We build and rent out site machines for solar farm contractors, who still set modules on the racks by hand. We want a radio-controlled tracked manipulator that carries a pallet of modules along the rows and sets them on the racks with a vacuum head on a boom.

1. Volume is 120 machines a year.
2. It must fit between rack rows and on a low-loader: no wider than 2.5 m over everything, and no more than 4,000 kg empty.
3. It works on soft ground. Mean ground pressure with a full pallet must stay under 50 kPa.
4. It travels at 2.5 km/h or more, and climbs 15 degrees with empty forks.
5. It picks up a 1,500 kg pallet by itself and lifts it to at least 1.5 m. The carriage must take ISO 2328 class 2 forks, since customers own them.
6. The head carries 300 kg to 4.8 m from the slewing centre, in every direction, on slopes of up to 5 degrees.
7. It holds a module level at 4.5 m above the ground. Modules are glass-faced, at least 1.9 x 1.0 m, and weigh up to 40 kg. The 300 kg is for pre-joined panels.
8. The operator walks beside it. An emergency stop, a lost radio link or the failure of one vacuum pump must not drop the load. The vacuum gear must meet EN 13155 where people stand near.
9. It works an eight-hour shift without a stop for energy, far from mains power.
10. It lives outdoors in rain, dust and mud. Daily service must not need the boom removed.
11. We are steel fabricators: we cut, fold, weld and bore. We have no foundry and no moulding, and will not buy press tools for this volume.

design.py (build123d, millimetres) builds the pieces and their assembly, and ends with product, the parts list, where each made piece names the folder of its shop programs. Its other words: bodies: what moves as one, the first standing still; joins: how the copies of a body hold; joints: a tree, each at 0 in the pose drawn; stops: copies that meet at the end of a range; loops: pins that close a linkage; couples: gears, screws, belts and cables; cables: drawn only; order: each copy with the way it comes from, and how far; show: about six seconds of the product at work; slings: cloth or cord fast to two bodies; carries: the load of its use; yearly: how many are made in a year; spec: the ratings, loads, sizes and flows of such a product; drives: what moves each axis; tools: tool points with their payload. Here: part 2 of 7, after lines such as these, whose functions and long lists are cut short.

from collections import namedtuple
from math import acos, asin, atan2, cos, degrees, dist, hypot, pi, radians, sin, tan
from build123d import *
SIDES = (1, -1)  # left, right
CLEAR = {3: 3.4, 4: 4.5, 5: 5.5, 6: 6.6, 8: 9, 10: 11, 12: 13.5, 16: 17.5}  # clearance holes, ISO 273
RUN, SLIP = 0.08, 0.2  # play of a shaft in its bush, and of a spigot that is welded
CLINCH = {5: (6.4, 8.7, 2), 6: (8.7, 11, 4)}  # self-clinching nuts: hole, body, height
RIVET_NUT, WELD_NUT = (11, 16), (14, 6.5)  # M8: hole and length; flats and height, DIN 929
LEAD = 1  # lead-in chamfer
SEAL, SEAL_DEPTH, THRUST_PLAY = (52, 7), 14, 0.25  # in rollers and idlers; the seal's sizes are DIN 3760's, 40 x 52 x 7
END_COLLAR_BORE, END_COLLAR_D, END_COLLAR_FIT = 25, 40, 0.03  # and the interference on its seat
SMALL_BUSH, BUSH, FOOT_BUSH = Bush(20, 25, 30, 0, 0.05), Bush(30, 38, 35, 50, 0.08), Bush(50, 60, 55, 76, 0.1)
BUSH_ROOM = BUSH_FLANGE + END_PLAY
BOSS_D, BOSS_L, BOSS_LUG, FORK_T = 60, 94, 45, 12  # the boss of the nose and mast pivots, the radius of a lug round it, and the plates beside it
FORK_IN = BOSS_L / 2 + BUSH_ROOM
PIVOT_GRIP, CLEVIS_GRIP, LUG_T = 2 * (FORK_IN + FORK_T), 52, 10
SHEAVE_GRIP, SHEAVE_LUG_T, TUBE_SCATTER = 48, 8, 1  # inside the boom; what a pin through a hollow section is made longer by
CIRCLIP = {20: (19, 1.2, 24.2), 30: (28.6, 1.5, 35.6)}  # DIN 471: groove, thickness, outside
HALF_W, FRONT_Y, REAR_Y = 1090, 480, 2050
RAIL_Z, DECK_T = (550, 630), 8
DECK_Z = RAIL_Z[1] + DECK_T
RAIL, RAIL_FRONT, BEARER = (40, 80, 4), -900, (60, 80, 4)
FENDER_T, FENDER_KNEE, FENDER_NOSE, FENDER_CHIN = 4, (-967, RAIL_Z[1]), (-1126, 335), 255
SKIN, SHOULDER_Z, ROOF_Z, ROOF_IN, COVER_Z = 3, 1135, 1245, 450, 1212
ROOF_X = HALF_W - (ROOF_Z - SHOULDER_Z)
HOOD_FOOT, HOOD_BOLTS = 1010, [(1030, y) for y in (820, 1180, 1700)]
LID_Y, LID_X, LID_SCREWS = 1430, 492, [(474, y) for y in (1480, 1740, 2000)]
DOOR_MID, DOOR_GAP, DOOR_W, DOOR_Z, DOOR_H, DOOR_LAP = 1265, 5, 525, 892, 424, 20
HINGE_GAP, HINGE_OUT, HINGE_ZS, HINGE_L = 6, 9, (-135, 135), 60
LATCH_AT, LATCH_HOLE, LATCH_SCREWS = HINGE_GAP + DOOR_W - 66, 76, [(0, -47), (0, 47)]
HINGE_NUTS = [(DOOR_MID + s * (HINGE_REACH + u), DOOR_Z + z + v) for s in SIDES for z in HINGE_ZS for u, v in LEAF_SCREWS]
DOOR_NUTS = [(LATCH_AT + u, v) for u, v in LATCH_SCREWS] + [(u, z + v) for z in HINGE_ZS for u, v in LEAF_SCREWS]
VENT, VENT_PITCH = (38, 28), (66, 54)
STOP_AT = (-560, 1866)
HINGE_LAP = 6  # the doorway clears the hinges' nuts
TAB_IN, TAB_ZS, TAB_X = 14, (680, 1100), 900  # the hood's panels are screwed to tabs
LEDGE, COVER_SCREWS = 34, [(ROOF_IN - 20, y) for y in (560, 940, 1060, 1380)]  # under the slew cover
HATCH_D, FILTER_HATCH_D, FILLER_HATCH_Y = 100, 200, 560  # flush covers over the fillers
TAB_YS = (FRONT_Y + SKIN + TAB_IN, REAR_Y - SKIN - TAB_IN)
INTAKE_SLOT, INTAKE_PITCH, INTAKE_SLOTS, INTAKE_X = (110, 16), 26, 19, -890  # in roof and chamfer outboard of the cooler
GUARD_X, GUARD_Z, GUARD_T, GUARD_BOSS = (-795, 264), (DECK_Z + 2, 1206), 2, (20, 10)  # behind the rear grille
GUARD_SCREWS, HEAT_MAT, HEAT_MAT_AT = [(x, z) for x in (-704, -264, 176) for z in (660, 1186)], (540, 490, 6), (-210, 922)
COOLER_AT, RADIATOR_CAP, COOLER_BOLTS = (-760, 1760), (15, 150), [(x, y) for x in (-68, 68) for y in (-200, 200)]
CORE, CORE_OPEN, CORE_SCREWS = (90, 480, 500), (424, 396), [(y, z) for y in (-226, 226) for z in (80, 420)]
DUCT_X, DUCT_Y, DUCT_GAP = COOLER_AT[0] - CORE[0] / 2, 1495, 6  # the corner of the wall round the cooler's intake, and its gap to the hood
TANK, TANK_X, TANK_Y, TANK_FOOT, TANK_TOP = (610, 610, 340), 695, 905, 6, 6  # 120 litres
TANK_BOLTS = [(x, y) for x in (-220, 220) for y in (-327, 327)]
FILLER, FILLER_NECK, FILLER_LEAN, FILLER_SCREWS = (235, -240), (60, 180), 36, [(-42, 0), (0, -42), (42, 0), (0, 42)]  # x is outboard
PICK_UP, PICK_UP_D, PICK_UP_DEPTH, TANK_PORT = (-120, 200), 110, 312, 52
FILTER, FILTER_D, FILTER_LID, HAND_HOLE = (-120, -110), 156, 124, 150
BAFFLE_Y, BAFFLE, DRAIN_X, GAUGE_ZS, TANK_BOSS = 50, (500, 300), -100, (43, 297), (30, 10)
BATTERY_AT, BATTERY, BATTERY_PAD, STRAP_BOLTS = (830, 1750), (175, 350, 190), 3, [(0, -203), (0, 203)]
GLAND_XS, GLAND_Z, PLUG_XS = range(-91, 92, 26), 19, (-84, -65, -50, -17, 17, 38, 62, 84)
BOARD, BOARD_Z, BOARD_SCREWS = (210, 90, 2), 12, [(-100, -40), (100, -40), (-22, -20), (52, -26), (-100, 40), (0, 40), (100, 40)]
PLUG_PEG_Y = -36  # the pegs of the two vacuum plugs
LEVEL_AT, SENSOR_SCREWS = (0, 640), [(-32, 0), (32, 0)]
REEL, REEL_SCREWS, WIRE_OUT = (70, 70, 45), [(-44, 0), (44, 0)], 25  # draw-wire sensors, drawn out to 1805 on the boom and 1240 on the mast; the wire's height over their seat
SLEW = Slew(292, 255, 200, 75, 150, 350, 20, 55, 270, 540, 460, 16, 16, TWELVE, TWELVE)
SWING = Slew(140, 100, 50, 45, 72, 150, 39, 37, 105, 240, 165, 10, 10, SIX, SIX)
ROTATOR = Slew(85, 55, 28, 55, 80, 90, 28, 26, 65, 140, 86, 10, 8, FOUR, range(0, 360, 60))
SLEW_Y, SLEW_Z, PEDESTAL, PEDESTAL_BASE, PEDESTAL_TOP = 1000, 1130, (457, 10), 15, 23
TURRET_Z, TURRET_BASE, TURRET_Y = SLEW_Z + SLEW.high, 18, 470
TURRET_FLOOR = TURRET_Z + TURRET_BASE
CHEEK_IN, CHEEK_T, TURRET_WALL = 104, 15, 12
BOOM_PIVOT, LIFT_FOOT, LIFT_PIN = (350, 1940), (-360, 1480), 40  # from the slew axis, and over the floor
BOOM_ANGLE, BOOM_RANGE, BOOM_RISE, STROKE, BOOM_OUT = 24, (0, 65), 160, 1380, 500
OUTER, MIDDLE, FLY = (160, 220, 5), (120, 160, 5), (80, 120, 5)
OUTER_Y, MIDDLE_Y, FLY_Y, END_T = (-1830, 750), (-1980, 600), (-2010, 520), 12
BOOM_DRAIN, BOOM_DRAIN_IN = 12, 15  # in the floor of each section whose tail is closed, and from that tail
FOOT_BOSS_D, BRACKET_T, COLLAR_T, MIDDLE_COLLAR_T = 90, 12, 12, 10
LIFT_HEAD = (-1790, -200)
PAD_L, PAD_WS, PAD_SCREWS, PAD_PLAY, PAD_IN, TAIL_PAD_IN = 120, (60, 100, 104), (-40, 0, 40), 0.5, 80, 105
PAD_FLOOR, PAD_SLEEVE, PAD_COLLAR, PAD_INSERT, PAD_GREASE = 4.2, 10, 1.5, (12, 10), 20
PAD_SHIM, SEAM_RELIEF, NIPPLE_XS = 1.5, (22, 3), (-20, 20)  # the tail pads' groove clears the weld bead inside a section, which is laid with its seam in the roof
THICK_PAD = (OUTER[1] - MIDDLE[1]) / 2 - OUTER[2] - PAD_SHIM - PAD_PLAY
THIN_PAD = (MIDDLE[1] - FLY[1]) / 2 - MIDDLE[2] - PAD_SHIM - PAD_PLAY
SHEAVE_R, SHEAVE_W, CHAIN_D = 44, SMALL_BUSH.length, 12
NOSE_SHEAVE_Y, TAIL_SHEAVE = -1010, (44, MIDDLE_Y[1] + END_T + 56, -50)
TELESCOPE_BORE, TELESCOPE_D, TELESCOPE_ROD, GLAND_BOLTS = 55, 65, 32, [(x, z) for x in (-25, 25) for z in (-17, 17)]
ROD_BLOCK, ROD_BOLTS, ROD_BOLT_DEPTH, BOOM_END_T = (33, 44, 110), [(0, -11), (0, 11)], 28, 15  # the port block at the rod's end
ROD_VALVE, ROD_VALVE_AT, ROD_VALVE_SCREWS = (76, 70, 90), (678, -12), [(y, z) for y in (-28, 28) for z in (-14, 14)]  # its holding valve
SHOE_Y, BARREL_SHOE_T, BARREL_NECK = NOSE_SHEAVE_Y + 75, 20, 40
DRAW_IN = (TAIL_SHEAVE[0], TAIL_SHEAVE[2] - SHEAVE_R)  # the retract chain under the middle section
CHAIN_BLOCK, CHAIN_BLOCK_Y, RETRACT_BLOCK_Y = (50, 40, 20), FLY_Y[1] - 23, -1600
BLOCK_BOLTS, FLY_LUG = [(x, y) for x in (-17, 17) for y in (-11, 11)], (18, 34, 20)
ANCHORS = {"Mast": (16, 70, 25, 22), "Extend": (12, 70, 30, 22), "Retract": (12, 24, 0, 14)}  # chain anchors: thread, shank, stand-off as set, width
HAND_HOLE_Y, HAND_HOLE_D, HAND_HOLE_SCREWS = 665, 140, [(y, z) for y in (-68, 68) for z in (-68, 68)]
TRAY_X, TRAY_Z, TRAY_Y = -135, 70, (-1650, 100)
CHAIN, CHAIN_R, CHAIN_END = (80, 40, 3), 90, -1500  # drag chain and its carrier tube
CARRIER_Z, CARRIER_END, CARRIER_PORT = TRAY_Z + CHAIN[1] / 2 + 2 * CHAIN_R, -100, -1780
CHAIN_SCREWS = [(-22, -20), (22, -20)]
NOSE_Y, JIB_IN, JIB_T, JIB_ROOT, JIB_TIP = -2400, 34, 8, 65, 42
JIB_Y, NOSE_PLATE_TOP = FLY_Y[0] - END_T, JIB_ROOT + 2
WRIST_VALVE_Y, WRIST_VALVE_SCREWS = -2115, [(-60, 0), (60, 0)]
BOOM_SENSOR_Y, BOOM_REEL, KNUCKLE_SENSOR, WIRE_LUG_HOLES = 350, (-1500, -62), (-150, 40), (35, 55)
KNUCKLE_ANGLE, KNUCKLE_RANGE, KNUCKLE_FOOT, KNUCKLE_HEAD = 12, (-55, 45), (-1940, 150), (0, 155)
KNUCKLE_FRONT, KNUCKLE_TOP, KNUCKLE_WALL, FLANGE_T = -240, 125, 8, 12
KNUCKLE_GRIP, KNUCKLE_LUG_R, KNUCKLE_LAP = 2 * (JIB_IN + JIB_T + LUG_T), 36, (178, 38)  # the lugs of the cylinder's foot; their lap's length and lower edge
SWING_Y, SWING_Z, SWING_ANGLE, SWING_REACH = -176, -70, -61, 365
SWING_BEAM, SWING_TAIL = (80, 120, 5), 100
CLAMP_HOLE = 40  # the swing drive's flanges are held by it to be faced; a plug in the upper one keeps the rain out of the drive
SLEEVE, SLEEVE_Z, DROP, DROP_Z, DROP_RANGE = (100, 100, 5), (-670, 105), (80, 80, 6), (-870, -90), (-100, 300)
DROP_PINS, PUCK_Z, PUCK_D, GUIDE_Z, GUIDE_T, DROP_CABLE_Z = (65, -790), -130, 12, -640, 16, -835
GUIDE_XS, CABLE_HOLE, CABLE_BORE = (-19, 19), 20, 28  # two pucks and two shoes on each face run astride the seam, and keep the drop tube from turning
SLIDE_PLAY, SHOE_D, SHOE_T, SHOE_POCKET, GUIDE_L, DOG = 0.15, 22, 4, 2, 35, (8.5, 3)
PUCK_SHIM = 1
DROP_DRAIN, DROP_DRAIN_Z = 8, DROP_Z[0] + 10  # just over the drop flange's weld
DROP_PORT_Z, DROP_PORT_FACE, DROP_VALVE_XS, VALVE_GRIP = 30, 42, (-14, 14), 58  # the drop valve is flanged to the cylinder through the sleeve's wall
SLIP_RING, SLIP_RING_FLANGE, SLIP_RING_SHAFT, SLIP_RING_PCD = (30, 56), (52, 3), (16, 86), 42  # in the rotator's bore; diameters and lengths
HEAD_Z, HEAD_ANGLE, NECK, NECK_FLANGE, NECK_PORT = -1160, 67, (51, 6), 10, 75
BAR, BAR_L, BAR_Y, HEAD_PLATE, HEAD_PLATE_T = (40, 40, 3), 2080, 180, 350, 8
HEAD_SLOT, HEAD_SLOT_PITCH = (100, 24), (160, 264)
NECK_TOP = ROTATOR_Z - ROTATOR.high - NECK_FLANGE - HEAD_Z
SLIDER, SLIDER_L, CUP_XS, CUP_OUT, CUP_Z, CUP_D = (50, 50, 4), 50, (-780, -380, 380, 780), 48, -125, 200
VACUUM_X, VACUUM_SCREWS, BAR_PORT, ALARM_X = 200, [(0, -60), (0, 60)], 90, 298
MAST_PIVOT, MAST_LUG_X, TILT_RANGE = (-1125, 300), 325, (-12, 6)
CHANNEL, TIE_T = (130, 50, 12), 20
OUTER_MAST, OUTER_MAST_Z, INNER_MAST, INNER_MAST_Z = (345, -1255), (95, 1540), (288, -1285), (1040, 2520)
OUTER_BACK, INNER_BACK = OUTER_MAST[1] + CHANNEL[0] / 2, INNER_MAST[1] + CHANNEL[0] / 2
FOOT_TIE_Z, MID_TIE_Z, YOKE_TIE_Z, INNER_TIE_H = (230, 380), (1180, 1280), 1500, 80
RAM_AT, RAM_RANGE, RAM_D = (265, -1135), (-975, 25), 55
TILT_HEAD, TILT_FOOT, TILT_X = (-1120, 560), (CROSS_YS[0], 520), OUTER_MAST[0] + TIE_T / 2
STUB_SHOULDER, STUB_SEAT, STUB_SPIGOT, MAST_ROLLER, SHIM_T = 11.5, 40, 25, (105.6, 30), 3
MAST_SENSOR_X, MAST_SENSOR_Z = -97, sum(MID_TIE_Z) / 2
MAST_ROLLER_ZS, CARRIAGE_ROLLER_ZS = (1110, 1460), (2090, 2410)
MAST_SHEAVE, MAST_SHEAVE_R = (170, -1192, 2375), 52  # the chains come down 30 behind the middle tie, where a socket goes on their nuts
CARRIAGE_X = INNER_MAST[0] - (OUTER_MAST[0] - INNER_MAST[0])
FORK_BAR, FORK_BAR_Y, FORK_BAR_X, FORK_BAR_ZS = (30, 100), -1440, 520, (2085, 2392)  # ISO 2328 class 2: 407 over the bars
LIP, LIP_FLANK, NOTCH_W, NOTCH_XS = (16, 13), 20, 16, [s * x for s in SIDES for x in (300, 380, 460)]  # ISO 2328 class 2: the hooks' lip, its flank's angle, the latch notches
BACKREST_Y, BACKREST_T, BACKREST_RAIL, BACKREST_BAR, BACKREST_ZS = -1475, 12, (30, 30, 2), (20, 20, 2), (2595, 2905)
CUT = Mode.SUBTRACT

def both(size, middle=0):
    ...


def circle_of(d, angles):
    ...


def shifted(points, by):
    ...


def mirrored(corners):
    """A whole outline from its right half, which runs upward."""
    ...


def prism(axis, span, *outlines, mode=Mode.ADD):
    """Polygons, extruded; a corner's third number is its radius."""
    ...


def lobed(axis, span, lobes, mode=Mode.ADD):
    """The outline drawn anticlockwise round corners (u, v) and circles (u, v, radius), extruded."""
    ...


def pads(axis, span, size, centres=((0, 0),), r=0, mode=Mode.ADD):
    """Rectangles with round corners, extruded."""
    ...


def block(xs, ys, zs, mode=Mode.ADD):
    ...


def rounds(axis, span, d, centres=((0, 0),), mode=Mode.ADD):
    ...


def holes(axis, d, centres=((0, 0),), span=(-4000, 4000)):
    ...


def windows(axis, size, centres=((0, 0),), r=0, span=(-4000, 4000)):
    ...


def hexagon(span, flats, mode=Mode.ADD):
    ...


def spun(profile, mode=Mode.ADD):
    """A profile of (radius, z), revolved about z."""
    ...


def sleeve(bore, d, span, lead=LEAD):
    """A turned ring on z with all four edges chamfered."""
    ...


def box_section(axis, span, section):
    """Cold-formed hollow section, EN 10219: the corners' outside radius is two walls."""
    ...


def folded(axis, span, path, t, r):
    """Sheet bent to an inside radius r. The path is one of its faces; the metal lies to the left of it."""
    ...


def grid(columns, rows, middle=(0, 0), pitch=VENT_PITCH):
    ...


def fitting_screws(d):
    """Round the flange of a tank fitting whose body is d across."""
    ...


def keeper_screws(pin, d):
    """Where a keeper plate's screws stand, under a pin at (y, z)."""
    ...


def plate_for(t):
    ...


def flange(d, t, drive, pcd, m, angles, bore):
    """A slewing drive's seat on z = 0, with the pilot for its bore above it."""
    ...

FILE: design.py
def make_fender_cheek():
    nose, depth = FENDER_NOSE[0], 56
    with BuildPart() as part:
        prism("X", both(FENDER_T), [(RAIL_FRONT, RAIL_Z[1]), (*FENDER_KNEE, 8), (*FENDER_NOSE, 8), (nose, FENDER_CHIN), (nose + depth - 4, FENDER_CHIN),
                                    (nose + depth - 4, FENDER_NOSE[1] - 12), (RAIL_FRONT - depth, RAIL_Z[0], 20), (RAIL_FRONT, RAIL_Z[0])])
    return part.part


HOOD_END = [(HALF_W, DECK_Z), (HALF_W, SHOULDER_Z, 2 * SKIN), (ROOF_X, ROOF_Z, 2 * SKIN)]


def make_front_panel():
    columns = [group * 468 + k * 108 for group in (-1.5, -0.5, 0.5, 1.5) for k in (-1.5, -0.5, 0.5, 1.5)]
    with BuildPart() as part:
        prism("Y", (0, SKIN), mirrored([*HOOD_END, (ROOF_IN, ROOF_Z, 2 * SKIN), (ROOF_IN, COVER_Z + SKIN)]))
        windows("Y", (76, 28), [(x, 702 + 81 * row) for x in columns for row in range(6)], 10)
    return part.part


def make_rear_panel():
    with BuildPart() as part:
        prism("Y", (-SKIN, 0), mirrored(HOOD_END))
        windows("Y", (46, 32), grid(22, 9, (0, 945), (88, 60)), 4)
    return part.part


def make_engine_guard():
    with BuildPart() as part:
        pads("Y", (-GUARD_T, 0), (GUARD_X[1] - GUARD_X[0], GUARD_Z[1] - GUARD_Z[0]), [(sum(GUARD_X) / 2, sum(GUARD_Z) / 2)], 8)
        holes("Y", CLEAR[6], GUARD_SCREWS)
    return part.part


def make_guard_boss():
    with BuildPart() as part:
        rounds("Z", (0, GUARD_BOSS[1]), GUARD_BOSS[0])
        holes("Z", 6)
    return part.part


def duct_wall(gap, beside=0):
    """An angle from the hood's right wall round the cooler's outer face to the rear panel, which keeps a gap to the hood."""
    wall, roof, foot = SKIN + gap - HALF_W, ROOF_Z - SKIN - gap, DECK_Z + 2 * SKIN
    shoulder = SHOULDER_Z - (SKIN + gap) * tan(pi / 8)
    with BuildPart() as part:
        folded("Z", (DECK_Z, roof), [(wall, DUCT_Y - beside), (DUCT_X + beside, DUCT_Y - beside), (DUCT_X + beside, REAR_Y - SKIN - gap)], SKIN + 2 * beside, SKIN - beside)
        prism("Y", both(20, DUCT_Y), [(wall, shoulder), (wall + roof - shoulder, roof), (wall, roof)], mode=CUT)
        block((wall, 2 - HOOD_FOOT), both(20, DUCT_Y), (DECK_Z, foot), CUT)
    return part.part


def make_cooler_duct():
    """Parts the intake from the engine bay, so that the fan draws only outside air through the core."""
    with BuildPart() as part:
        add(duct_wall(DUCT_GAP))
        windows("X", CORE_OPEN, [(COOLER_AT[1], DECK_Z + CORE[2] / 2)], 10)
        windows("X", (62, 14), [(COOLER_AT[1] + y, DECK_Z) for x, y in COOLER_BOLTS if x > 0])  # over the cooler's feet
        holes("X", CLEAR[6], shifted(CORE_SCREWS, (COOLER_AT[1], DECK_Z)))
    return part.part


def on_chamfer(side, y):
    return Pos(side * (HALF_W + ROOF_X) / 2, y, (SHOULDER_Z + ROOF_Z) / 2) * Rot(0, side * 45, 0)


def hatches(side):
    """Where a hood side has its flush covers: in the chamfer over the filler, and in the roof over the oil's filter or the radiator's cap."""
    over = (TANK_X + FILTER[0], TANK_Y + FILTER[1]) if side > 0 else shifted([RADIATOR_CAP], COOLER_AT)[0]
    return [on_chamfer(side, FILLER_HATCH_Y), Pos(*over, ROOF_Z)]


def hood_side(side):
    """Foot, wall, chamfer, roof and a ledge for the slew cover in one sheet, with two doorways and a grille behind them."""
    path = [(HOOD_FOOT, DECK_Z), (HALF_W, DECK_Z), (HALF_W, SHOULDER_Z), (ROOF_X, ROOF_Z), (ROOF_IN, ROOF_Z), (ROOF_IN, COVER_Z), (ROOF_IN - LEDGE, COVER_Z)]
    wall, foot, roof = sorted((side * (HALF_W - 10), side * (HALF_W + 10))), (DECK_Z, DECK_Z + 10), (ROOF_Z - 10, ROOF_Z)
    way = DOOR_W - DOOR_LAP - HINGE_LAP
    with BuildPart() as part:
        folded("Y", (FRONT_Y + SKIN, REAR_Y - SKIN), [(side * x, z) for x, z in path][::side], SKIN, SKIN)
        windows("X", (way, DOOR_H - 2 * DOOR_LAP), [(DOOR_MID + s * (DOOR_GAP + DOOR_LAP + way / 2), DOOR_Z) for s in SIDES], 10, wall)
        windows("X", VENT, grid(3, 7, (1935, DOOR_Z)), 4, wall)
        holes("X", CLEAR[6], [(y, z) for y in TAB_YS for z in TAB_ZS], wall)
        holes("X", CLINCH[5][0], HINGE_NUTS, wall)
        holes("Z", CLEAR[8], [(side * x, y) for x, y in HOOD_BOLTS], foot)
        holes("Z", CLINCH[6][0], [(side * x, y) for x, y in LID_SCREWS], roof)
        holes("Z", CLINCH[6][0], [(side * x, y) for x, y in COVER_SCREWS], (COVER_Z - 10, COVER_Z))
        holes("Z", CLEAR[6], [(side * TAB_X, y) for y in TAB_YS], roof)
        for at, d in zip(hatches(side), (HATCH_D, FILTER_HATCH_D if side > 0 else HATCH_D)):
            with Locations(at):
                Cylinder(d / 2, 20, mode=CUT)
        if side < 0:
            with BuildSketch(Plane(on_chamfer(side, COOLER_AT[1])), Plane(Pos(INTAKE_X, COOLER_AT[1], ROOF_Z))) as slots:
                with GridLocations(0, INTAKE_PITCH, 1, INTAKE_SLOTS):
                    RectangleRounded(*INTAKE_SLOT, 4)
            extrude(slots.sketch, amount=-SKIN, mode=CUT)
            holes("Z", 22.5, [STOP_AT], roof)  # IEC 60947-5-1 panel hole
    return part.part


def make_left_hood():
    return hood_side(1)


def make_right_hood():
    return hood_side(-1)


def make_hood_tab():
    """Welded by its edge to one panel; the next panel lies on z = 0."""
    with BuildPart() as part:
        prism("Z", (-6, 0), mirrored([(15, -TAB_IN), (15, 12, 6)]))
        holes("Z", 6)
    return part.part


def slew_cover(start, end):
    """One of two halves that meet at the slew axis, and come off with the turret in place."""
    with BuildPart() as part:
        block(both(2 * (ROOF_IN - SKIN)), (start, end), (0, SKIN))
        holes("Z", CLEAR[6], [(s * x, y) for s in SIDES for x, y in COVER_SCREWS if start < y < end])
        holes("Z", 2 * SLEW.ring + 16, [(0, SLEW_Y)])
    return part.part


def make_front_slew_cover():
    return slew_cover(FRONT_Y + SKIN, SLEW_Y - 0.5)


def make_rear_slew_cover():
    return slew_cover(SLEW_Y + 0.5, LID_Y + 15)


def make_engine_lid():
    with BuildPart() as part:
        folded("X", both(2 * LID_X), [(LID_Y + SKIN, COVER_Z + SKIN + 2), (LID_Y + SKIN, ROOF_Z), (REAR_Y, ROOF_Z)], SKIN, SKIN)
        for s in SIDES:
            block((s * (ROOF_IN - 3), s * LID_X), (LID_Y, LID_Y + 12), (COVER_Z, ROOF_Z + SKIN), CUT)
        holes("Z", CLEAR[6], [(s * x, y) for s in SIDES for x, y in LID_SCREWS])
    return part.part


def make_door():
    """Lies on the hood's wall; x runs from the hinge line to the latch."""
    vents = [p for p in grid(7, 7, (HINGE_GAP + DOOR_W / 2 + 4, 0)) if abs(p[0] - LATCH_AT) > 80 or abs(p[1]) > 75]
    with BuildPart() as part:
        pads("Z", (0, SKIN), (DOOR_W, DOOR_H), [(HINGE_GAP + DOOR_W / 2, 0)], 8)
        windows("Z", VENT, vents, 4)
        holes("Z", LATCH_HOLE, [(LATCH_AT, 0)])
        holes("Z", CLINCH[5][0], DOOR_NUTS)
    return part.part


def make_tank_shell():
    """Floor and two side walls; the same for diesel and for oil."""
    w, length, h = TANK
    with BuildPart() as part:
        folded("Y", both(length - 2 * SKIN), [(-w / 2, h - TANK_TOP), (-w / 2, 0), (w / 2, 0), (w / 2, h - TANK_TOP)], SKIN, 5)
        holes("Z", 14, [(DRAIN_X, 0)])
        holes("X", 14, [(0, z) for z in GAUGE_ZS], (0, w))
    return part.part


TANK_SCREWS = shifted(FILLER_SCREWS, FILLER) + shifted(fitting_screws(PICK_UP_D), PICK_UP) + shifted(fitting_screws(FILTER_D), FILTER)


def make_tank_top():
    """Turned over for the diesel tank."""
    with BuildPart() as part:
        pads("Z", both(TANK_TOP), (TANK[0] - SKIN, TANK[1] - 2 * SKIN))
        holes("Z", TANK_PORT, [FILLER, PICK_UP])
        holes("Z", HAND_HOLE, [FILTER])
        holes("Z", 5, TANK_SCREWS)
    return part.part


def make_tank_baffle():
    """Stands between return and pick-up, from the inboard wall; what settles drains past its cut corner."""
    wall, (w, h) = SKIN - TANK[0] / 2, BAFFLE
    with BuildPart() as part:
        prism("Y", both(SKIN), [(wall + 25, SKIN), (wall + w, SKIN), (wall + w, h, 20), (wall, h), (wall, 25)])
    return part.part


def make_tank_boss():
    with BuildPart() as part:
        rounds("Z", (0, TANK_BOSS[1]), TANK_BOSS[0])
        holes("Z", 12)
    return part.part


def make_tank_end():
    w, _, h = TANK
    with BuildPart() as part:
        prism("Y", both(SKIN), mirrored([(w / 2, 0, 5 + SKIN), (w / 2, h)]))
    return part.part


def make_tank_foot():
    with BuildPart() as part:
        pads("Z", (-TANK_FOOT, 0), (60, TANK[1] + 80), r=10)
        holes("Z", CLEAR[8], [(0, y) for x, y in TANK_BOLTS if x > 0])
    return part.part


def make_battery_strap():
    w, h, toe = BATTERY[1] / 2 + 0.3, BATTERY[2] + BATTERY_PAD, STRAP_BOLTS[1][1] + 14
    with BuildPart() as part:
        folded("X", both(40), [(-toe, 0), (-w, 0), (-w, h), (w, h), (w, 0), (toe, 0)], SKIN, SKIN)
        holes("Z", CLEAR[8], STRAP_BOLTS)
    return part.part


def make_battery_stop():
    with BuildPart() as part:
        pads("X", both(LUG_T), (120, 25), [(0, 12.5)])
    return part.part


def make_relay_board():
    with BuildPart() as part:
        pads("Z", (0, BOARD[2]), BOARD[:2])
        holes("Z", 3.2, BOARD_SCREWS)
        holes("Z", 3, [(x, PLUG_PEG_Y) for x in PLUG_XS[-2:]])
    return part.part


# ---------------------------------------------------------------- Turret

def make_turret_base():
    under, seat = TURRET_BASE - plate_for(TURRET_BASE), (SLEW.bore - SLIP / 2, SLEW.ring + 2)
    with BuildPart() as part:
        prism("Z", (under, TURRET_BASE), mirrored([(CHEEK_IN + 40, -TURRET_Y - 30, 20), (SLEW.ring + 10, -110, 200), (SLEW.ring + 10, 110, 200), (CHEEK_IN + 40, TURRET_Y + 20, 20)]))
        spun([(seat[0], under), (seat[1], under), (seat[1], 0), (seat[0], 0)], CUT)  # the ring's seat and pilot
        holes("Z", 170)
        holes("Z", CLEAR[SLEW.ring_m], circle_of(SLEW.ring_pcd, SLEW.ring_at))
    return part.part


def make_turret_cheek():
    top = BOOM_PIVOT[1] + 70
    with BuildPart() as part:
        prism("X", both(CHEEK_T), [(-TURRET_Y, TURRET_FLOOR), (TURRET_Y, TURRET_FLOOR), (TURRET_Y, top, 70), (BOOM_PIVOT[0] - 70, top, 120), (-TURRET_Y, 1640, 30)])
        windows("X", (34, 70), [(-70, TURRET_FLOOR + 60)], 15)  # lets a spanner to the slew bolts between the cheeks
        holes("X", FOOT_BUSH.bore, [BOOM_PIVOT])
        holes("X", LIFT_PIN, [LIFT_FOOT])
        holes("X", 10, keeper_screws(BOOM_PIVOT, FOOT_BUSH.bore) + keeper_screws(LIFT_FOOT, LIFT_PIN))
    return part.part


def make_turret_front():
    with BuildPart() as part:
        block(both(2 * CHEEK_IN), both(TURRET_WALL), (0, 110))
    return part.part


def make_turret_back():
    with BuildPart() as part:
        block(both(2 * CHEEK_IN), both(TURRET_WALL), (0, 470))
    return part.part


# ---------------------------------------------------------------- Boom

def pad_holes(m, y):
    """The screws of a slide pad in each of a section's four walls."""
    holes("Z", m, [(0, y + k) for k in PAD_SCREWS])
    holes("X", m, [(y + k, 0) for k in PAD_SCREWS])


NIPPLE_YS = [tail - TAIL_PAD_IN - PAD_GREASE for tail in (MIDDLE_Y[1], FLY_Y[1])]  # over the upper tail pads, with the boom drawn in


def make_outer_section():
    right, roof = (-OUTER[0], 0), (0, OUTER[1])
    with BuildPart() as part:
        box_section("Y", OUTER_Y, OUTER)
        pad_holes(CLEAR[8], OUTER_Y[0] + PAD_IN)
        holes("X", 4, shifted(SENSOR_SCREWS, (BOOM_SENSOR_Y, 0)) + shifted(REEL_SCREWS, BOOM_REEL), right)
        holes("X", HAND_HOLE_D, [(HAND_HOLE_Y, 0)], right)  # for the holding valve, and to pin, inspect and oil the chains
        holes("X", 6, shifted(HAND_HOLE_SCREWS, (HAND_HOLE_Y, 0)), right)
        holes("Z", CLEAR[8], shifted(BLOCK_BOLTS, (DRAW_IN[0], RETRACT_BLOCK_Y)), (-OUTER[1], 0))
        holes("Z", 10, [(x, NIPPLE_YS[0]) for x in NIPPLE_XS], roof)
        holes("Z", 25, [(x, NIPPLE_YS[1]) for x in NIPPLE_XS], roof)
        holes("Z", BOOM_DRAIN, [(0, OUTER_Y[1] - BOOM_DRAIN_IN)], (-OUTER[1], 0))
    return part.part


def make_middle_section():
    with BuildPart() as part:
        box_section("Y", MIDDLE_Y, MIDDLE)
        pad_holes(CLEAR[8], MIDDLE_Y[0] + PAD_IN)
        holes("Z", 10, [(x, NIPPLE_YS[1]) for x in NIPPLE_XS], (0, MIDDLE[1]))
        pad_holes(5, MIDDLE_Y[1] - TAIL_PAD_IN)
        holes("Z", BOOM_DRAIN, [(0, MIDDLE_Y[1] - BOOM_DRAIN_IN)], (-MIDDLE[1], 0))
    return part.part


def make_fly_section():
    with BuildPart() as part:
        box_section("Y", FLY_Y, FLY)
        pad_holes(5, FLY_Y[1] - TAIL_PAD_IN)
        holes("Z", CLEAR[8], shifted(BLOCK_BOLTS, (0, CHAIN_BLOCK_Y)), (-FLY[1], 0))
    return part.part


def slide_pad(t, width, at_mouth):
    """Cast nylon, with a lead-in at each end. A mouth pad is screwed from outside by steel inserts, which take its drag; the bead is ground flush under the upper one.
    A tail pad runs on two lands astride the seam, with its screws sunk in the groove between them."""
    screws = [(0, y) for y in PAD_SCREWS]
    with BuildPart() as part:
        pads("Z", (0, t), (width, PAD_L))
        chamfer(part.edges().group_by(Axis.Z)[-1], 2)
        holes("Z", PAD_INSERT[0] if at_mouth else PAD_SLEEVE, screws)
        if not at_mouth:
            holes("Z", 15, screws, (PAD_FLOOR, t))
            block(both(SEAM_RELIEF[0]), both(2 * PAD_L), (t - SEAM_RELIEF[1], t), CUT)
    return part.part


def make_thick_mouth_pad():
    """Bears the middle section under its webs."""
    return slide_pad(THICK_PAD, PAD_WS[2], True)


def make_thin_mouth_pad():
    return slide_pad(THIN_PAD, PAD_WS[0], True)


def make_thick_tail_pad():
    return slide_pad(THICK_PAD, PAD_WS[0], False)


def make_wide_tail_pad():
    """Bears the load on the outer section's roof, close to its corners."""
    return slide_pad(THICK_PAD, PAD_WS[1], False)


def make_thin_tail_pad():
    return slide_pad(THIN_PAD, PAD_WS[0], False)


def pad_shim(width, m):
    """Cut from sheet of 0.5 to 3, to suit the sections at their tightest place; a thicker one takes up wear."""
    with BuildPart() as part:
        pads("Z", (-PAD_SHIM, 0), (width, PAD_L), r=3)
        holes("Z", CLEAR[m], [(0, y) for y in PAD_SCREWS])
    return part.part


def make_mouth_shim():
    return pad_shim(PAD_WS[0], 8)


def make_wide_mouth_shim():
    return pad_shim(PAD_WS[2], 8)


def make_tail_shim():
    return pad_shim(PAD_WS[0], 5)


def make_wide_tail_shim():
    return pad_shim(PAD_WS[1], 5)


def make_boom_end():
    with BuildPart() as part:
        pads("Y", (0, BOOM_END_T), OUTER[:2], r=2 * OUTER[2])
        holes("Y", CLEAR[12], [*ROD_BOLTS, (0, SHEAVE_R)])
    return part.part


def make_hand_hole_cover():
    """The telescope's holding valve stands out through it."""
    with BuildPart() as part:
        pads("X", (-SKIN, 0), (HAND_HOLE_D + 16,) * 2, r=15)
        windows("X", (ROD_VALVE[0] + 3, ROD_VALVE[1] + 3), shifted([ROD_VALVE_AT], (-HAND_HOLE_Y, 0)), 7)
        holes("X", CLEAR[6], HAND_HOLE_SCREWS)
    return part.part


def make_wire_lug():
    """Holds the end of a draw-wire sensor's wire."""
    with BuildPart() as part:
        lobed("Z", both(SKIN * 2), [(WIRE_LUG_HOLES[1], 0, 9), (0, 15), (0, -15)])
        holes("Z", CLEAR[6], [(x, 0) for x in WIRE_LUG_HOLES])
    return part.part


def make_foot_bracket():
    with BuildPart() as part:
        lobed("X", both(BRACKET_T), [(0, -BOOM_RISE, 66), (190, -OUTER[1] / 2), (190, 30), (-230, 30), (-230, -OUTER[1] / 2)])
        holes("X", FOOT_BOSS_D, [(0, -BOOM_RISE)])
    return part.part


def make_foot_boss():
    with BuildPart() as part:
        sleeve(FOOT_BUSH.seat, FOOT_BOSS_D - SLIP, both(2 * (CHEEK_IN - BUSH_ROOM)))
    return part.part


def make_outer_collar():
    """Stiffens the mouth and carries the lift cylinder's head."""
    (y, z), mouth = LIFT_HEAD, OUTER_Y[0]
    with BuildPart() as part:
        prism("X", both(COLLAR_T), [(mouth, 215, 25), (mouth, -140), (y - 58, z, 25), (y - 58, z - 65, 25), (y + 58, z - 65, 25), (mouth + 140, -OUTER[1] / 2, 25), (mouth + 140, 130, 25), (mouth + 80, 215, 25)])
        holes("X", LIFT_PIN, [LIFT_HEAD])
        holes("X", 10, keeper_screws(LIFT_HEAD, LIFT_PIN))
        holes("X", 16, [(mouth + PAD_IN + k, 0) for k in PAD_SCREWS])
    return part.part


def make_outer_collar_bar():
    with BuildPart() as part:
        pads("Y", (0, 20), (OUTER[0], 40))
    return part.part


def make_middle_collar():
    mouth = MIDDLE_Y[0]
    with BuildPart() as part:
        prism("X", both(MIDDLE_COLLAR_T), [(mouth, 205, 20), (mouth, -140, 15), (mouth + 105, -140, 15), (mouth + 105, 130, 20), (mouth + 60, 205, 20)])
        holes("X", 16, [(mouth + PAD_IN + k, 0) for k in PAD_SCREWS[:2]])
    return part.part


def make_middle_collar_bar():
    with BuildPart() as part:
        pads("Z", both(END_T), (MIDDLE[0], 25))
    return part.part


def make_carrier_guide():
    root = -MIDDLE[0] / 2 - MIDDLE_COLLAR_T
    with BuildPart() as part:
        prism("Y", both(JIB_T), [(root, 120), (root, CARRIER_Z + 42, 10), (TRAY_X - 62, CARRIER_Z + 42, 15), (TRAY_X - 62, CARRIER_Z - 45, 15)])
        windows("Y", (CHAIN[0] + 4, CHAIN[1] + 4), [(TRAY_X, CARRIER_Z + 1.5)], 4)
        windows("Y", (64, 60), [(TRAY_X, CARRIER_Z + 40)])  # lets the hoses and cables through as the boom is drawn in
    return part.part


def make_middle_end():
    with BuildPart() as part:
        pads("Y", (0, END_T), (OUTER[0] - 2 * OUTER[2] - 4, MIDDLE[1]), r=8)
        windows("Y", (ROD_BLOCK[0] + 2, ROD_BLOCK[1] + 2), r=4)
        holes("Y", CLEAR[8], GLAND_BOLTS)
        windows("Y", (28, 20), [(0, SHEAVE_R)], 3)  # the extend chain, 20.8 x 12.1
        windows("Y", (20, 20), [(TAIL_SHEAVE[0], TAIL_SHEAVE[2] + SHEAVE_R)], 3)  # the retract chain, 13.2 x 12.1
    return part.part


def make_tail_sheave_lug():
    root = MIDDLE_Y[1] + END_T - TAIL_SHEAVE[1]
    with BuildPart() as part:
        lobed("X", both(SHEAVE_LUG_T), [(0, 0, 20), (root, 20), (root, -28)])
        holes("X", SMALL_BUSH.bore)
    return part.part


CHAIN_BLOCK_Z = FLY[1] / 2 - FLY[2] - SHEAVE_R  # of the chain over the floor that the block stands on


def make_chain_block():
    """Anchors the extend chain on the fly section's floor, and the retract chain on the outer section's."""
    with BuildPart() as part:
        pads("X", both(CHAIN_BLOCK[0]), CHAIN_BLOCK[1:])
        holes("Y", 12, [(0, CHAIN_BLOCK_Z - CHAIN_BLOCK[2] / 2)])
        holes("Z", 8, BLOCK_BOLTS)
    return part.part


def make_fly_chain_lug():
    """Laps the fly section's side, and takes the retract chain's anchor behind its tail."""
    (w, length, t), side = FLY_LUG, FLY[0] / 2 - TAIL_SHEAVE[0]
    with BuildPart() as part:
        prism("Z", both(t), [(-w / 2, 0), (side, 0), (side, -40), (w / 2, -40), (w / 2, length), (-w / 2, length)])
        holes("Y", 12, span=(length - 30, length))
    return part.part


def make_barrel_shoe():
    """One of two that lie in the neck of the telescope's barrel and centre it in the fly section, cut to suit it as measured; the extend chain runs between them."""
    x, z, neck = FLY[0] / 2 - FLY[2] - PAD_PLAY, FLY[1] / 2 - FLY[2] - PAD_PLAY, BARREL_NECK / 2 + 0.2
    with BuildPart() as part:
        prism("Y", both(BARREL_SHOE_T), [(14, -z), (x, -z, 7), (x, z, 7), (14, z), (14, neck), (neck, neck), (neck, -neck), (14, -neck)])
    return part.part


def make_nose_plate():
    """Closes the fly section, with an arm for the carrier tube."""
    lug, arm = -KNUCKLE_GRIP / 2 - 2, TRAY_X - 60
    with BuildPart() as part:
        prism("Y", (-END_T, 0), [(-58, -90, 12), (58, -90, 12), (58, NOSE_PLATE_TOP, 6), (lug, NOSE_PLATE_TOP), (lug, CARRIER_Z + 40, 12),
                                 (arm, CARRIER_Z + 40, 12), (arm, CARRIER_Z - 40, 20), (-90, 60, 30)])
        windows("Y", (CHAIN[0] + 0.4, CHAIN[1] + 0.4), [(TRAY_X, CARRIER_Z)], 2 * CHAIN[2])
    return part.part


def make_knuckle_lug():
    """Laps a jib cheek, stands on the nose plate, and reaches back over the middle section's mouth to the knuckle cylinder's foot.
    It is welded to both, and bears the cylinder stalled at its relief pressure."""
    (y, z), r, (length, lap) = KNUCKLE_FOOT, KNUCKLE_LUG_R, KNUCKLE_LAP
    with BuildPart() as part:
        prism("X", both(LUG_T), [(y + r, z - r, 30), (y + r, z + r, 30), (y - r, z + r, 100), (y - 120, z + 12, 100), (JIB_Y - length, lap + 17, 10), (JIB_Y - length, lap, 5),
                                 (JIB_Y, lap), (JIB_Y, NOSE_PLATE_TOP), (FLY_Y[0], NOSE_PLATE_TOP), (FLY_Y[0] + 30, z - r - 4, 40)])
        holes("X", BUSH.bore, [KNUCKLE_FOOT])
    return part.part


def make_jib_cheek():
    root = JIB_Y - NOSE_Y
    with BuildPart() as part:
        lobed("X", both(JIB_T), [(0, 0, JIB_TIP), (root, -JIB_ROOT), (root, JIB_ROOT)])
        holes("X", BOSS_D)
        holes("X", 8, shifted(WRIST_VALVE_SCREWS, (WRIST_VALVE_Y - NOSE_Y, 0)))
    return part.part


JIB_SLOPE = degrees(atan2(JIB_ROOT - JIB_TIP, JIB_Y - NOSE_Y))


def make_jib_flange():
    with BuildPart() as part:
        block(both(2 * JIB_IN), (NOSE_Y - JIB_Y + 20, 0), (0, 6))
    return part.part


def make_carrier_tube():
    with BuildPart() as part:
        box_section("Y", (JIB_Y - 10, CARRIER_END), CHAIN)
        holes("Z", CLINCH[6][0], shifted(CHAIN_SCREWS, (0, CARRIER_END)), (0, CHAIN[1]))
        holes("Z", 50, [(0, CARRIER_PORT)], (0, CHAIN[1]))
    return part.part


def make_chain_tray():
    half = -TRAY_X - OUTER[0] / 2
    with BuildPart() as part:
        folded("Y", TRAY_Y, [(-half, 27), (-half, -SKIN), (half, -SKIN), (half, 27)], SKIN, SKIN)
        holes("Z", CLINCH[6][0], shifted(CHAIN_SCREWS, (0, CHAIN_END)))
    return part.part

# ---------------------------------------------------------------- Wrist and head

KNUCKLE_FLOOR = SWING_Z + FLANGE_T


def make_knuckle_side():
    with BuildPart() as part:
        lobed("X", both(FORK_T), [(0, 0, 44), (*KNUCKLE_HEAD, 33), (-70, KNUCKLE_TOP + 6), (KNUCKLE_FRONT - 6, KNUCKLE_TOP + 6), (KNUCKLE_FRONT - 6, KNUCKLE_FLOOR), (-58, KNUCKLE_FLOOR)])
        holes("X", BUSH.bore, [(0, 0), KNUCKLE_HEAD])
        holes("X", 4, shifted(SENSOR_SCREWS, KNUCKLE_SENSOR))
    return part.part


def make_knuckle_front():
    with BuildPart() as part:
        block(both(2 * FORK_IN), (0, KNUCKLE_WALL), (0, KNUCKLE_TOP - KNUCKLE_WALL - KNUCKLE_FLOOR))
    return part.part


def make_knuckle_top():
    with BuildPart() as part:
        block(both(2 * FORK_IN), (0, 165), (-KNUCKLE_WALL, 0))
    return part.part


def make_knuckle_flange():
    return flange(2 * SWING.outer - 10, FLANGE_T, SWING, SWING.fixed_pcd, SWING.fixed_m, SWING.fixed_at, CLAMP_HOLE)


def make_swing_flange():
    return flange(2 * SWING.ring, FLANGE_T, SWING, SWING.ring_pcd, SWING.ring_m, SWING.ring_at, CLAMP_HOLE)


SLIP_RING_SEAT, SLIP_RING_SCREWS = plate_for(FLANGE_T) - FLANGE_T, circle_of(SLIP_RING_PCD, (30, 150, 270))


def make_drop_flange():
    """The slip ring is screwed to its pilot."""
    with BuildPart() as part:
        add(flange(2 * ROTATOR.outer, FLANGE_T, ROTATOR, ROTATOR.fixed_pcd, ROTATOR.fixed_m, ROTATOR.fixed_at, CABLE_BORE))
        holes("Z", 4, SLIP_RING_SCREWS, (SLIP_RING_SEAT - 10, SLIP_RING_SEAT))
    return part.part


def make_neck_flange():
    return flange(2 * ROTATOR.ring + 4, NECK_FLANGE, ROTATOR, ROTATOR.ring_pcd, ROTATOR.ring_m, ROTATOR.ring_at, CABLE_BORE)


def make_swing_beam():
    with BuildPart() as part:
        box_section("Y", (SLEEVE[1] / 2 - SWING_REACH, SWING_TAIL), SWING_BEAM)
    return part.part


def make_swing_cap():
    with BuildPart() as part:
        pads("Y", (0, 6), (SWING_BEAM[0] - 4, SWING_BEAM[1] - 4), r=8)
    return part.part


def make_swing_gusset():
    with BuildPart() as part:
        prism("X", both(LUG_T), [(0, 0), (80, 0), (80, 10), (30, 35, 60), (10, 110), (0, 110)])
    return part.part


def make_drop_sleeve():
    with BuildPart() as part:
        box_section("Z", SLEEVE_Z, SLEEVE)
        holes("X", SMALL_BUSH.bore, [(0, DROP_PINS[0])])
        for axis in "XY":
            holes(axis, CLEAR[12], [(x, GUIDE_Z) for x in GUIDE_XS])
        holes("Y", 50, [(0, DROP_PORT_Z)], (-SLEEVE[1], 0))
    return part.part


def make_sleeve_cap():
    """Keeps the rain out of the drop arm, at whose foot the slip ring sits"""
    with BuildPart() as part:
        pads("Z", (0, 6), (SLEEVE[0] - 4, SLEEVE[1] - 4), r=8)
    return part.part


def make_guide_pad():
    with BuildPart() as part:
        pads("Z", (0, GUIDE_T), (70, 46), r=6)
        holes("Z", 12, [(x, 0) for x in GUIDE_XS])
    return part.part


def make_guide_shoe():
    """A guide screw's dog point bears in its pocket; it spreads that load over the drop tube's face."""
    r = SHOE_D / 2
    with BuildPart() as part:
        spun([(0, -SHOE_T), (r - 0.5, -SHOE_T), (r, 0.5 - SHOE_T), (r, -0.5), (r - 0.5, 0), (0, 0)])
        holes("Z", DOG[0] + 0.5, span=(-SHOE_POCKET, 0))
    return part.part


def make_drop_tube():
    with BuildPart() as part:
        box_section("Z", DROP_Z, DROP)
        holes("X", SMALL_BUSH.bore, [(0, DROP_PINS[1])])
        for axis in "XY":
            holes(axis, PUCK_D, [(x, PUCK_Z) for x in GUIDE_XS])
        holes("Y", CABLE_HOLE, [(0, DROP_CABLE_Z)], (0, DROP[1]))
        holes("Y", DROP_DRAIN, [(0, DROP_DRAIN_Z)], (-DROP[1], 0))
    return part.part


def make_slide_puck():
    """Shims under its head set its play at the tightest place of the welded sleeve, and take up wear."""
    top, r = (SLEEVE[0] - DROP[0]) / 2 - SLEEVE[2] - PAD_PLAY, (PUCK_D + 0.1) / 2
    with BuildPart() as part:
        spun([(0, -DROP[2]), (r - 0.5, -DROP[2]), (r, 0.5 - DROP[2]), (r, PUCK_SHIM), (SHOE_D / 2, PUCK_SHIM), (SHOE_D / 2, top - 0.5), (SHOE_D / 2 - 0.5, top), (0, top)])
    return part.part


HEAD_TOP = 14  # of the head's plate, over the bars' middle


def make_head_neck():
    with BuildPart() as part:
        rounds("Z", (HEAD_TOP, NECK_TOP), NECK[0])
        holes("Z", NECK[0] - 2 * NECK[1])
        holes("X", CABLE_HOLE, [(0, NECK_PORT)], (0, NECK[0]))
    return part.part


def make_head_plate():
    with BuildPart() as part:
        pads("Z", (HEAD_TOP - HEAD_PLATE_T, HEAD_TOP), (2 * HEAD_PLATE, 2 * BAR_Y - BAR[0]))
        holes("Z", 12)
        windows("Z", HEAD_SLOT, grid(4, 2, pitch=HEAD_SLOT_PITCH), 10)
        holes("Z", CLEAR[6], [p for s in SIDES for p in shifted(VACUUM_SCREWS, (s * VACUUM_X, 0))])
        holes("Z", 4, [(ALARM_X, y) for y, _ in SENSOR_SCREWS])
    return part.part


def make_head_rib():
    with BuildPart() as part:
        pads("X", both(HEAD_PLATE_T), (2 * BAR_Y - BAR[0], 20))
    return part.part


def make_head_bar():
    """Also its circuit's vacuum reservoir."""
    with BuildPart() as part:
        box_section("X", both(BAR_L), BAR)
        holes("Z", CLEAR[8], [(BAR_PORT, 0)], (0, BAR[1]))
    return part.part


def make_cup_slider():
    with BuildPart() as part:
        box_section("X", both(SLIDER_L), SLIDER)
        holes("Z", CLEAR[8], span=(0, SLIDER[1]))
    return part.part


def make_cup_lug():
    root = SLIDER[0] / 2 - CUP_OUT
    with BuildPart() as part:
        lobed("Z", both(HEAD_PLATE_T), [(0, 0, 18), (-20, root), (20, root)])
        holes("Z", CLEAR[16])
    return part.part


# ---------------------------------------------------------------- Mast

def upright(span, stubs=()):
    """Mast channel with its back on y = 0."""
    w, h, wall = CHANNEL
    with BuildPart() as part:
        block(both(w), (0, h), span)
        block(both(w - 2 * wall), (wall, h), span, CUT)
        if stubs:
            holes("Y", STUB_SPIGOT, stubs)
    return part.part


def make_outer_upright():
    return upright(OUTER_MAST_Z)


def make_left_inner_upright():
    return upright(INNER_MAST_Z, [(OUTER_MAST[1] - INNER_MAST[1], z) for z in MAST_ROLLER_ZS])


def make_right_inner_upright():
    return upright(INNER_MAST_Z, [(INNER_MAST[1] - OUTER_MAST[1], z) for z in MAST_ROLLER_ZS])


def tie(half, height, screws=()):
    with BuildPart() as part:
        block(both(2 * half), (0, TIE_T), (0, height))
        if screws:
            holes("Y", 4, shifted(screws, (0, height / 2)), (TIE_T - 12, TIE_T))
    return part.part


def make_foot_tie():
    return tie(OUTER_MAST[0], FOOT_TIE_Z[1] - FOOT_TIE_Z[0])


def make_middle_tie():
    return tie(OUTER_MAST[0], MID_TIE_Z[1] - MID_TIE_Z[0], REEL_SCREWS + shifted(SENSOR_SCREWS, (MAST_SENSOR_X, 0)))


def make_inner_tie():
    return tie(INNER_MAST[0], INNER_TIE_H)


def make_top_tie():
    """Goes round behind the rams and the sheaves."""
    x, inside = OUTER_MAST[0], OUTER_MAST[0] - 42
    with BuildPart() as part:
        prism("Z", (0, TIE_T), [(-x, 0), (-inside, 0), (-inside, 95, 15), (inside, 95, 15), (inside, 0), (x, 0), (x, 140, 40), (-x, 140, 40)])
    return part.part


def make_mast_lug():
    root = OUTER_BACK + TIE_T - MAST_PIVOT[0]
    with BuildPart() as part:
        lobed("X", both(TIE_T), [(0, 0, BOSS_LUG), (root, 60), (root, -60)])
        holes("X", BOSS_D)
    return part.part


def make_tilt_lug():
    root = OUTER_MAST[1] - 35 - TILT_HEAD[0]
    with BuildPart() as part:
        lobed("X", both(TIE_T), [(0, 0, BOSS_LUG), (root, 60), (root, -60)])
        holes("X", BOSS_D)
    return part.part


def make_ram_foot():
    with BuildPart() as part:
        prism("Z", (0, TIE_T), mirrored([(42, OUTER_BACK - RAM_AT[1]), (42, 35, 20)]))
        holes("Z", CLEAR[12])
    return part.part


def make_ram_steady():
    """Steadies a ram's barrel and anchors a lift chain."""
    root, chain = OUTER_BACK + TIE_T - RAM_AT[1], (MAST_SHEAVE[0] - RAM_AT[0], MAST_SHEAVE[1] + MAST_SHEAVE_R - RAM_AT[1])
    with BuildPart() as part:
        prism("Z", (-TIE_T, 0), [(chain[0] - 35, root), (48, root), (48, 48, 30), (-45, 48, 30), (chain[0] - 35, chain[1] + 30, 20)])
        windows("Z", (RAM_D + 2, 2 * RAM_D + 2), [(0, -RAM_D / 2)], RAM_D / 2)
        holes("Z", CLEAR[16], [chain])
    return part.part


def make_ram_bracket():
    inner = MAST_SHEAVE[0] - RAM_AT[0] - 32
    with BuildPart() as part:
        prism("Z", (0, TIE_T), [(inner, -110, 10), (32, -110, 10), (32, 32, 25), (-40, 32, 25), (inner, -20, 20)])
        holes("Z", CLEAR[12])
    return part.part


def make_sheave_lug():
    _, y, z = MAST_SHEAVE
    top, under = INNER_MAST_Z[1] - z, INNER_MAST_Z[1] - INNER_TIE_H - z
    with BuildPart() as part:
        lobed("X", both(LUG_T), [(0, 0, 26), (28, under), (28, top), (INNER_BACK + TIE_T - y, top), (INNER_BACK + TIE_T - y, under), (INNER_BACK - y, under)])
        holes("X", SMALL_BUSH.bore)
    return part.part


def make_roller_stub():
    """Its spigot is welded into the plate below z = 0; a guide roller is pressed on over shims, which set its side play in the channel."""
    spigot, seat, top = (STUB_SPIGOT - SLIP) / 2, (STUB_SEAT + 0.03) / 2, STUB_SHOULDER + MAST_ROLLER[1]
    with BuildPart() as part:
        spun([(0, -10), (spigot - LEAD, -10), (spigot, LEAD - 10), (spigot, 0), (25, 0), (25, STUB_SHOULDER), (seat, STUB_SHOULDER), (seat, top - LEAD), (seat - LEAD, top), (0, top)])
    return part.part


def make_carriage_side():
    front, back, low, top = FORK_BAR_Y + FORK_BAR[0] / 2, INNER_BACK - 4, FORK_BAR_ZS[0] - FORK_BAR[1] / 2, FORK_BAR_ZS[1] + FORK_BAR[1] / 2
    with BuildPart() as part:
        prism("X", both(TIE_T), [(front, low), (back, low, 30), (back, top + 15, 30), (front + 50, top + 15, 30), (front, top)])
        holes("X", STUB_SPIGOT, [(INNER_MAST[1], z) for z in CARRIAGE_ROLLER_ZS])
    return part.part


def make_chain_lug():
    root = CARRIAGE_X - TIE_T - MAST_SHEAVE[0]
    with BuildPart() as part:
        lobed("Z", (0, TIE_T), [(0, 0, 19), (root, -60), (root, 19)])
        holes("Z", CLEAR[16])
    return part.part


LIP_EDGE = Pos(0, LIP[0] - FORK_BAR[0] / 2, FORK_BAR[1] / 2) * Rot(LIP_FLANK, 0, 0)  # on the lip's rear edge, with z up its flank
REBATE_DEPTH, NOTCH_DEPTH = 18, 10  # along that flank


def make_fork_bar():
    """The lower bar is turned over. Rebate and notches have floors square to the lip's flank"""
    with BuildPart() as part:
        pads("X", both(2 * FORK_BAR_X), FORK_BAR)
        with Locations(LIP_EDGE):
            with Locations((0, 0, -REBATE_DEPTH)):
                Box(3 * FORK_BAR_X, 40, 40, align=(Align.CENTER, Align.MIN, Align.MIN), mode=CUT)
            with Locations(*[(x, 0, -NOTCH_DEPTH) for x in NOTCH_XS]):
                Box(NOTCH_W, 60, 40, align=(Align.CENTER, Align.CENTER, Align.MIN), mode=CUT)
        holes("X", 12, span=(FORK_BAR_X - 28, FORK_BAR_X))
        holes("X", 12, span=(-FORK_BAR_X, 28 - FORK_BAR_X))
    return part.part


def make_backrest_post():
    front, back, low, top = BACKREST_Y - 19, FORK_BAR_Y + 17, FORK_BAR_ZS[0] - 40, BACKREST_ZS[1] + 20
    with BuildPart() as part:
        prism("X", both(BACKREST_T), [(front + 25, low, 10), (back, low, 10), (back, FORK_BAR_ZS[1] + 60), (BACKREST_Y + 19, BACKREST_ZS[0] - 40), (BACKREST_Y + 19, top, 8), (front, top, 8), (front, low + 60)])
        holes("X", CLEAR[12], [(FORK_BAR_Y, z) for z in FORK_BAR_ZS])
    return part.part


def make_backrest_rail():
    with BuildPart() as part:
        box_section("X", both(2 * FORK_BAR_X), BACKREST_RAIL)
    return part.part


def make_backrest_bar():
    with BuildPart() as part:
        box_section("Z", both(BACKREST_ZS[1] - BACKREST_ZS[0] - BACKREST_RAIL[1]), BACKREST_BAR)
    return part.part


# ---------------------------------------------------------------- Bought: fasteners

HEXAGON = {6: (10, 4, 5.2), 8: (13, 5.3, 6.8), 10: (16, 6.4, 8.4), 12: (18, 7.5, 10.8), 16: (24, 10, 14.8)}  # flats, head, nut
BUTTON = {3: (5.6, 2.4), 4: (7.6, 2.2), 5: (9.5, 2.75), 6: (10.5, 3.3), 8: (14, 4.4)}
CAP = {4: 7, 5: 8.5, 6: 10, 8: 13, 10: 16, 12: 18}


def screw(size):
    """By its name, such as "ISO4017 M12x30": hexagon, socket cap, button or pan head."""
    standard, thread = size.split()[:2]
    m, length = (int(v) for v in thread[1:].split("x"))
    with BuildPart() as part:
        rounds("Z", (-length, 0), m)
        if standard == "ISO4017":
            hexagon((0, HEXAGON[m][1]), HEXAGON[m][0])
        elif standard == "ISO4762":
            rounds("Z", (0, m), CAP[m])
            hexagon((0.45 * m, m), 0.8 * m, CUT)
        else:
            d, h = BUTTON[m]
            spun([(0, 0), (d / 2, 0), (d / 2, 0.15 * h), (0.45 * d, 0.45 * h), (0.22 * d, h), (0, h)])
    return part.part


def nut(m, height=None):
    with BuildPart() as part:
        hexagon((0, height or HEXAGON[m][2]), HEXAGON[m][0])
        holes("Z", m)
    return part.part


def clinch_nut(m):
    hole, body, height = CLINCH[m]
    with BuildPart() as part:
        spun([(m / 2, -0.9), (hole / 2, -0.9), (hole / 2, 0), (body / 2, 0), (body / 2, height), (m / 2, height)])
    return part.part


def rivet_nut():
    with BuildPart() as part:
        sleeve(8, RIVET_NUT[0], (-RIVET_NUT[1], 0), 0.3)
    return part.part


def weld_nut():
    with BuildPart() as part:
        hexagon((0, WELD_NUT[1]), WELD_NUT[0])
        holes("Z", 8)
    return part.part


def circlip(d):
    groove, t, outside = CIRCLIP[d]
    with BuildPart() as part:
        rounds("Z", (0, t), outside)
        holes("Z", groove)
        block((0, outside), both(3), (0, t), CUT)
    return part.part


def chain_anchor(kind):
    """A threaded shank under a clevis for leaf chain, whose pin lies along x."""
    m, length, _, width = ANCHORS[kind]
    with BuildPart() as part:
        rounds("Z", (-length, 0), m)
        pads("Z", (0, 2.2 * m), (width, m + 2), r=2)
        block(both(width - 6), both(2 * m), (m, 2.2 * m), CUT)
    return part.part


def ring(bore, d, t):
    """A washer, a pack of shims or a threaded insert."""
    with BuildPart() as part:
        rounds("Z", (0, t), d)
        holes("Z", bore)
    return part.part


def lip_seal():
    """Its lips run on the end collar; its case is pressed in flush with z = 0."""
    (d, t), lip = SEAL, END_COLLAR_D / 2
    with BuildPart() as part:
        spun([(lip, -t), (d / 2 - 0.5, -t), (d / 2 + 0.1, 1 - t), (d / 2 + 0.1, 0), (lip, 0), (lip, -1), (lip + 2, -2), (lip, -3), (lip, -4), (lip + 2, -5), (lip, 1 - t)])
    return part.part


def oil_plug():
    with BuildPart() as part:
        rounds("Z", (-8, 0), 10)
        hexagon((-4, 0), 5, CUT)
    return part.part


def thumb_screw():
    with BuildPart() as part:
        rounds("Z", (-12, 0), 6)
        spun([(0, 0), (11.5, 0), (12, 0.5), (12, 4.5), (11.5, 5), (0, 5)])
    return part.part


def hatch_cover(d):
    """Pushed in flush, with a dish for a finger."""
    r = d / 2
    with BuildPart() as part:
        spun([(0, -10), (r - 1, -10), (r + 0.1, -7), (r + 0.1, 0), (r + 5, 0), (r + 4, 1.5), (0, 1.5)])
        windows("Z", (18, 44), [(26 - r, 0)], 8, (-7, 2))
    return part.part


def transducer():
    with BuildPart() as part:
        rounds("Z", (-12, 0), 12)
        hexagon((0, 8), 19)
        rounds("Z", (8, 45), 18)
    return part.part


def guide_screw():
    with BuildPart() as part:
        rounds("Z", (DOG[1] - GUIDE_L, 0), 12)
        rounds("Z", (-GUIDE_L, 0), DOG[0])
        hexagon((-8, 0), 6, CUT)
    return part.part
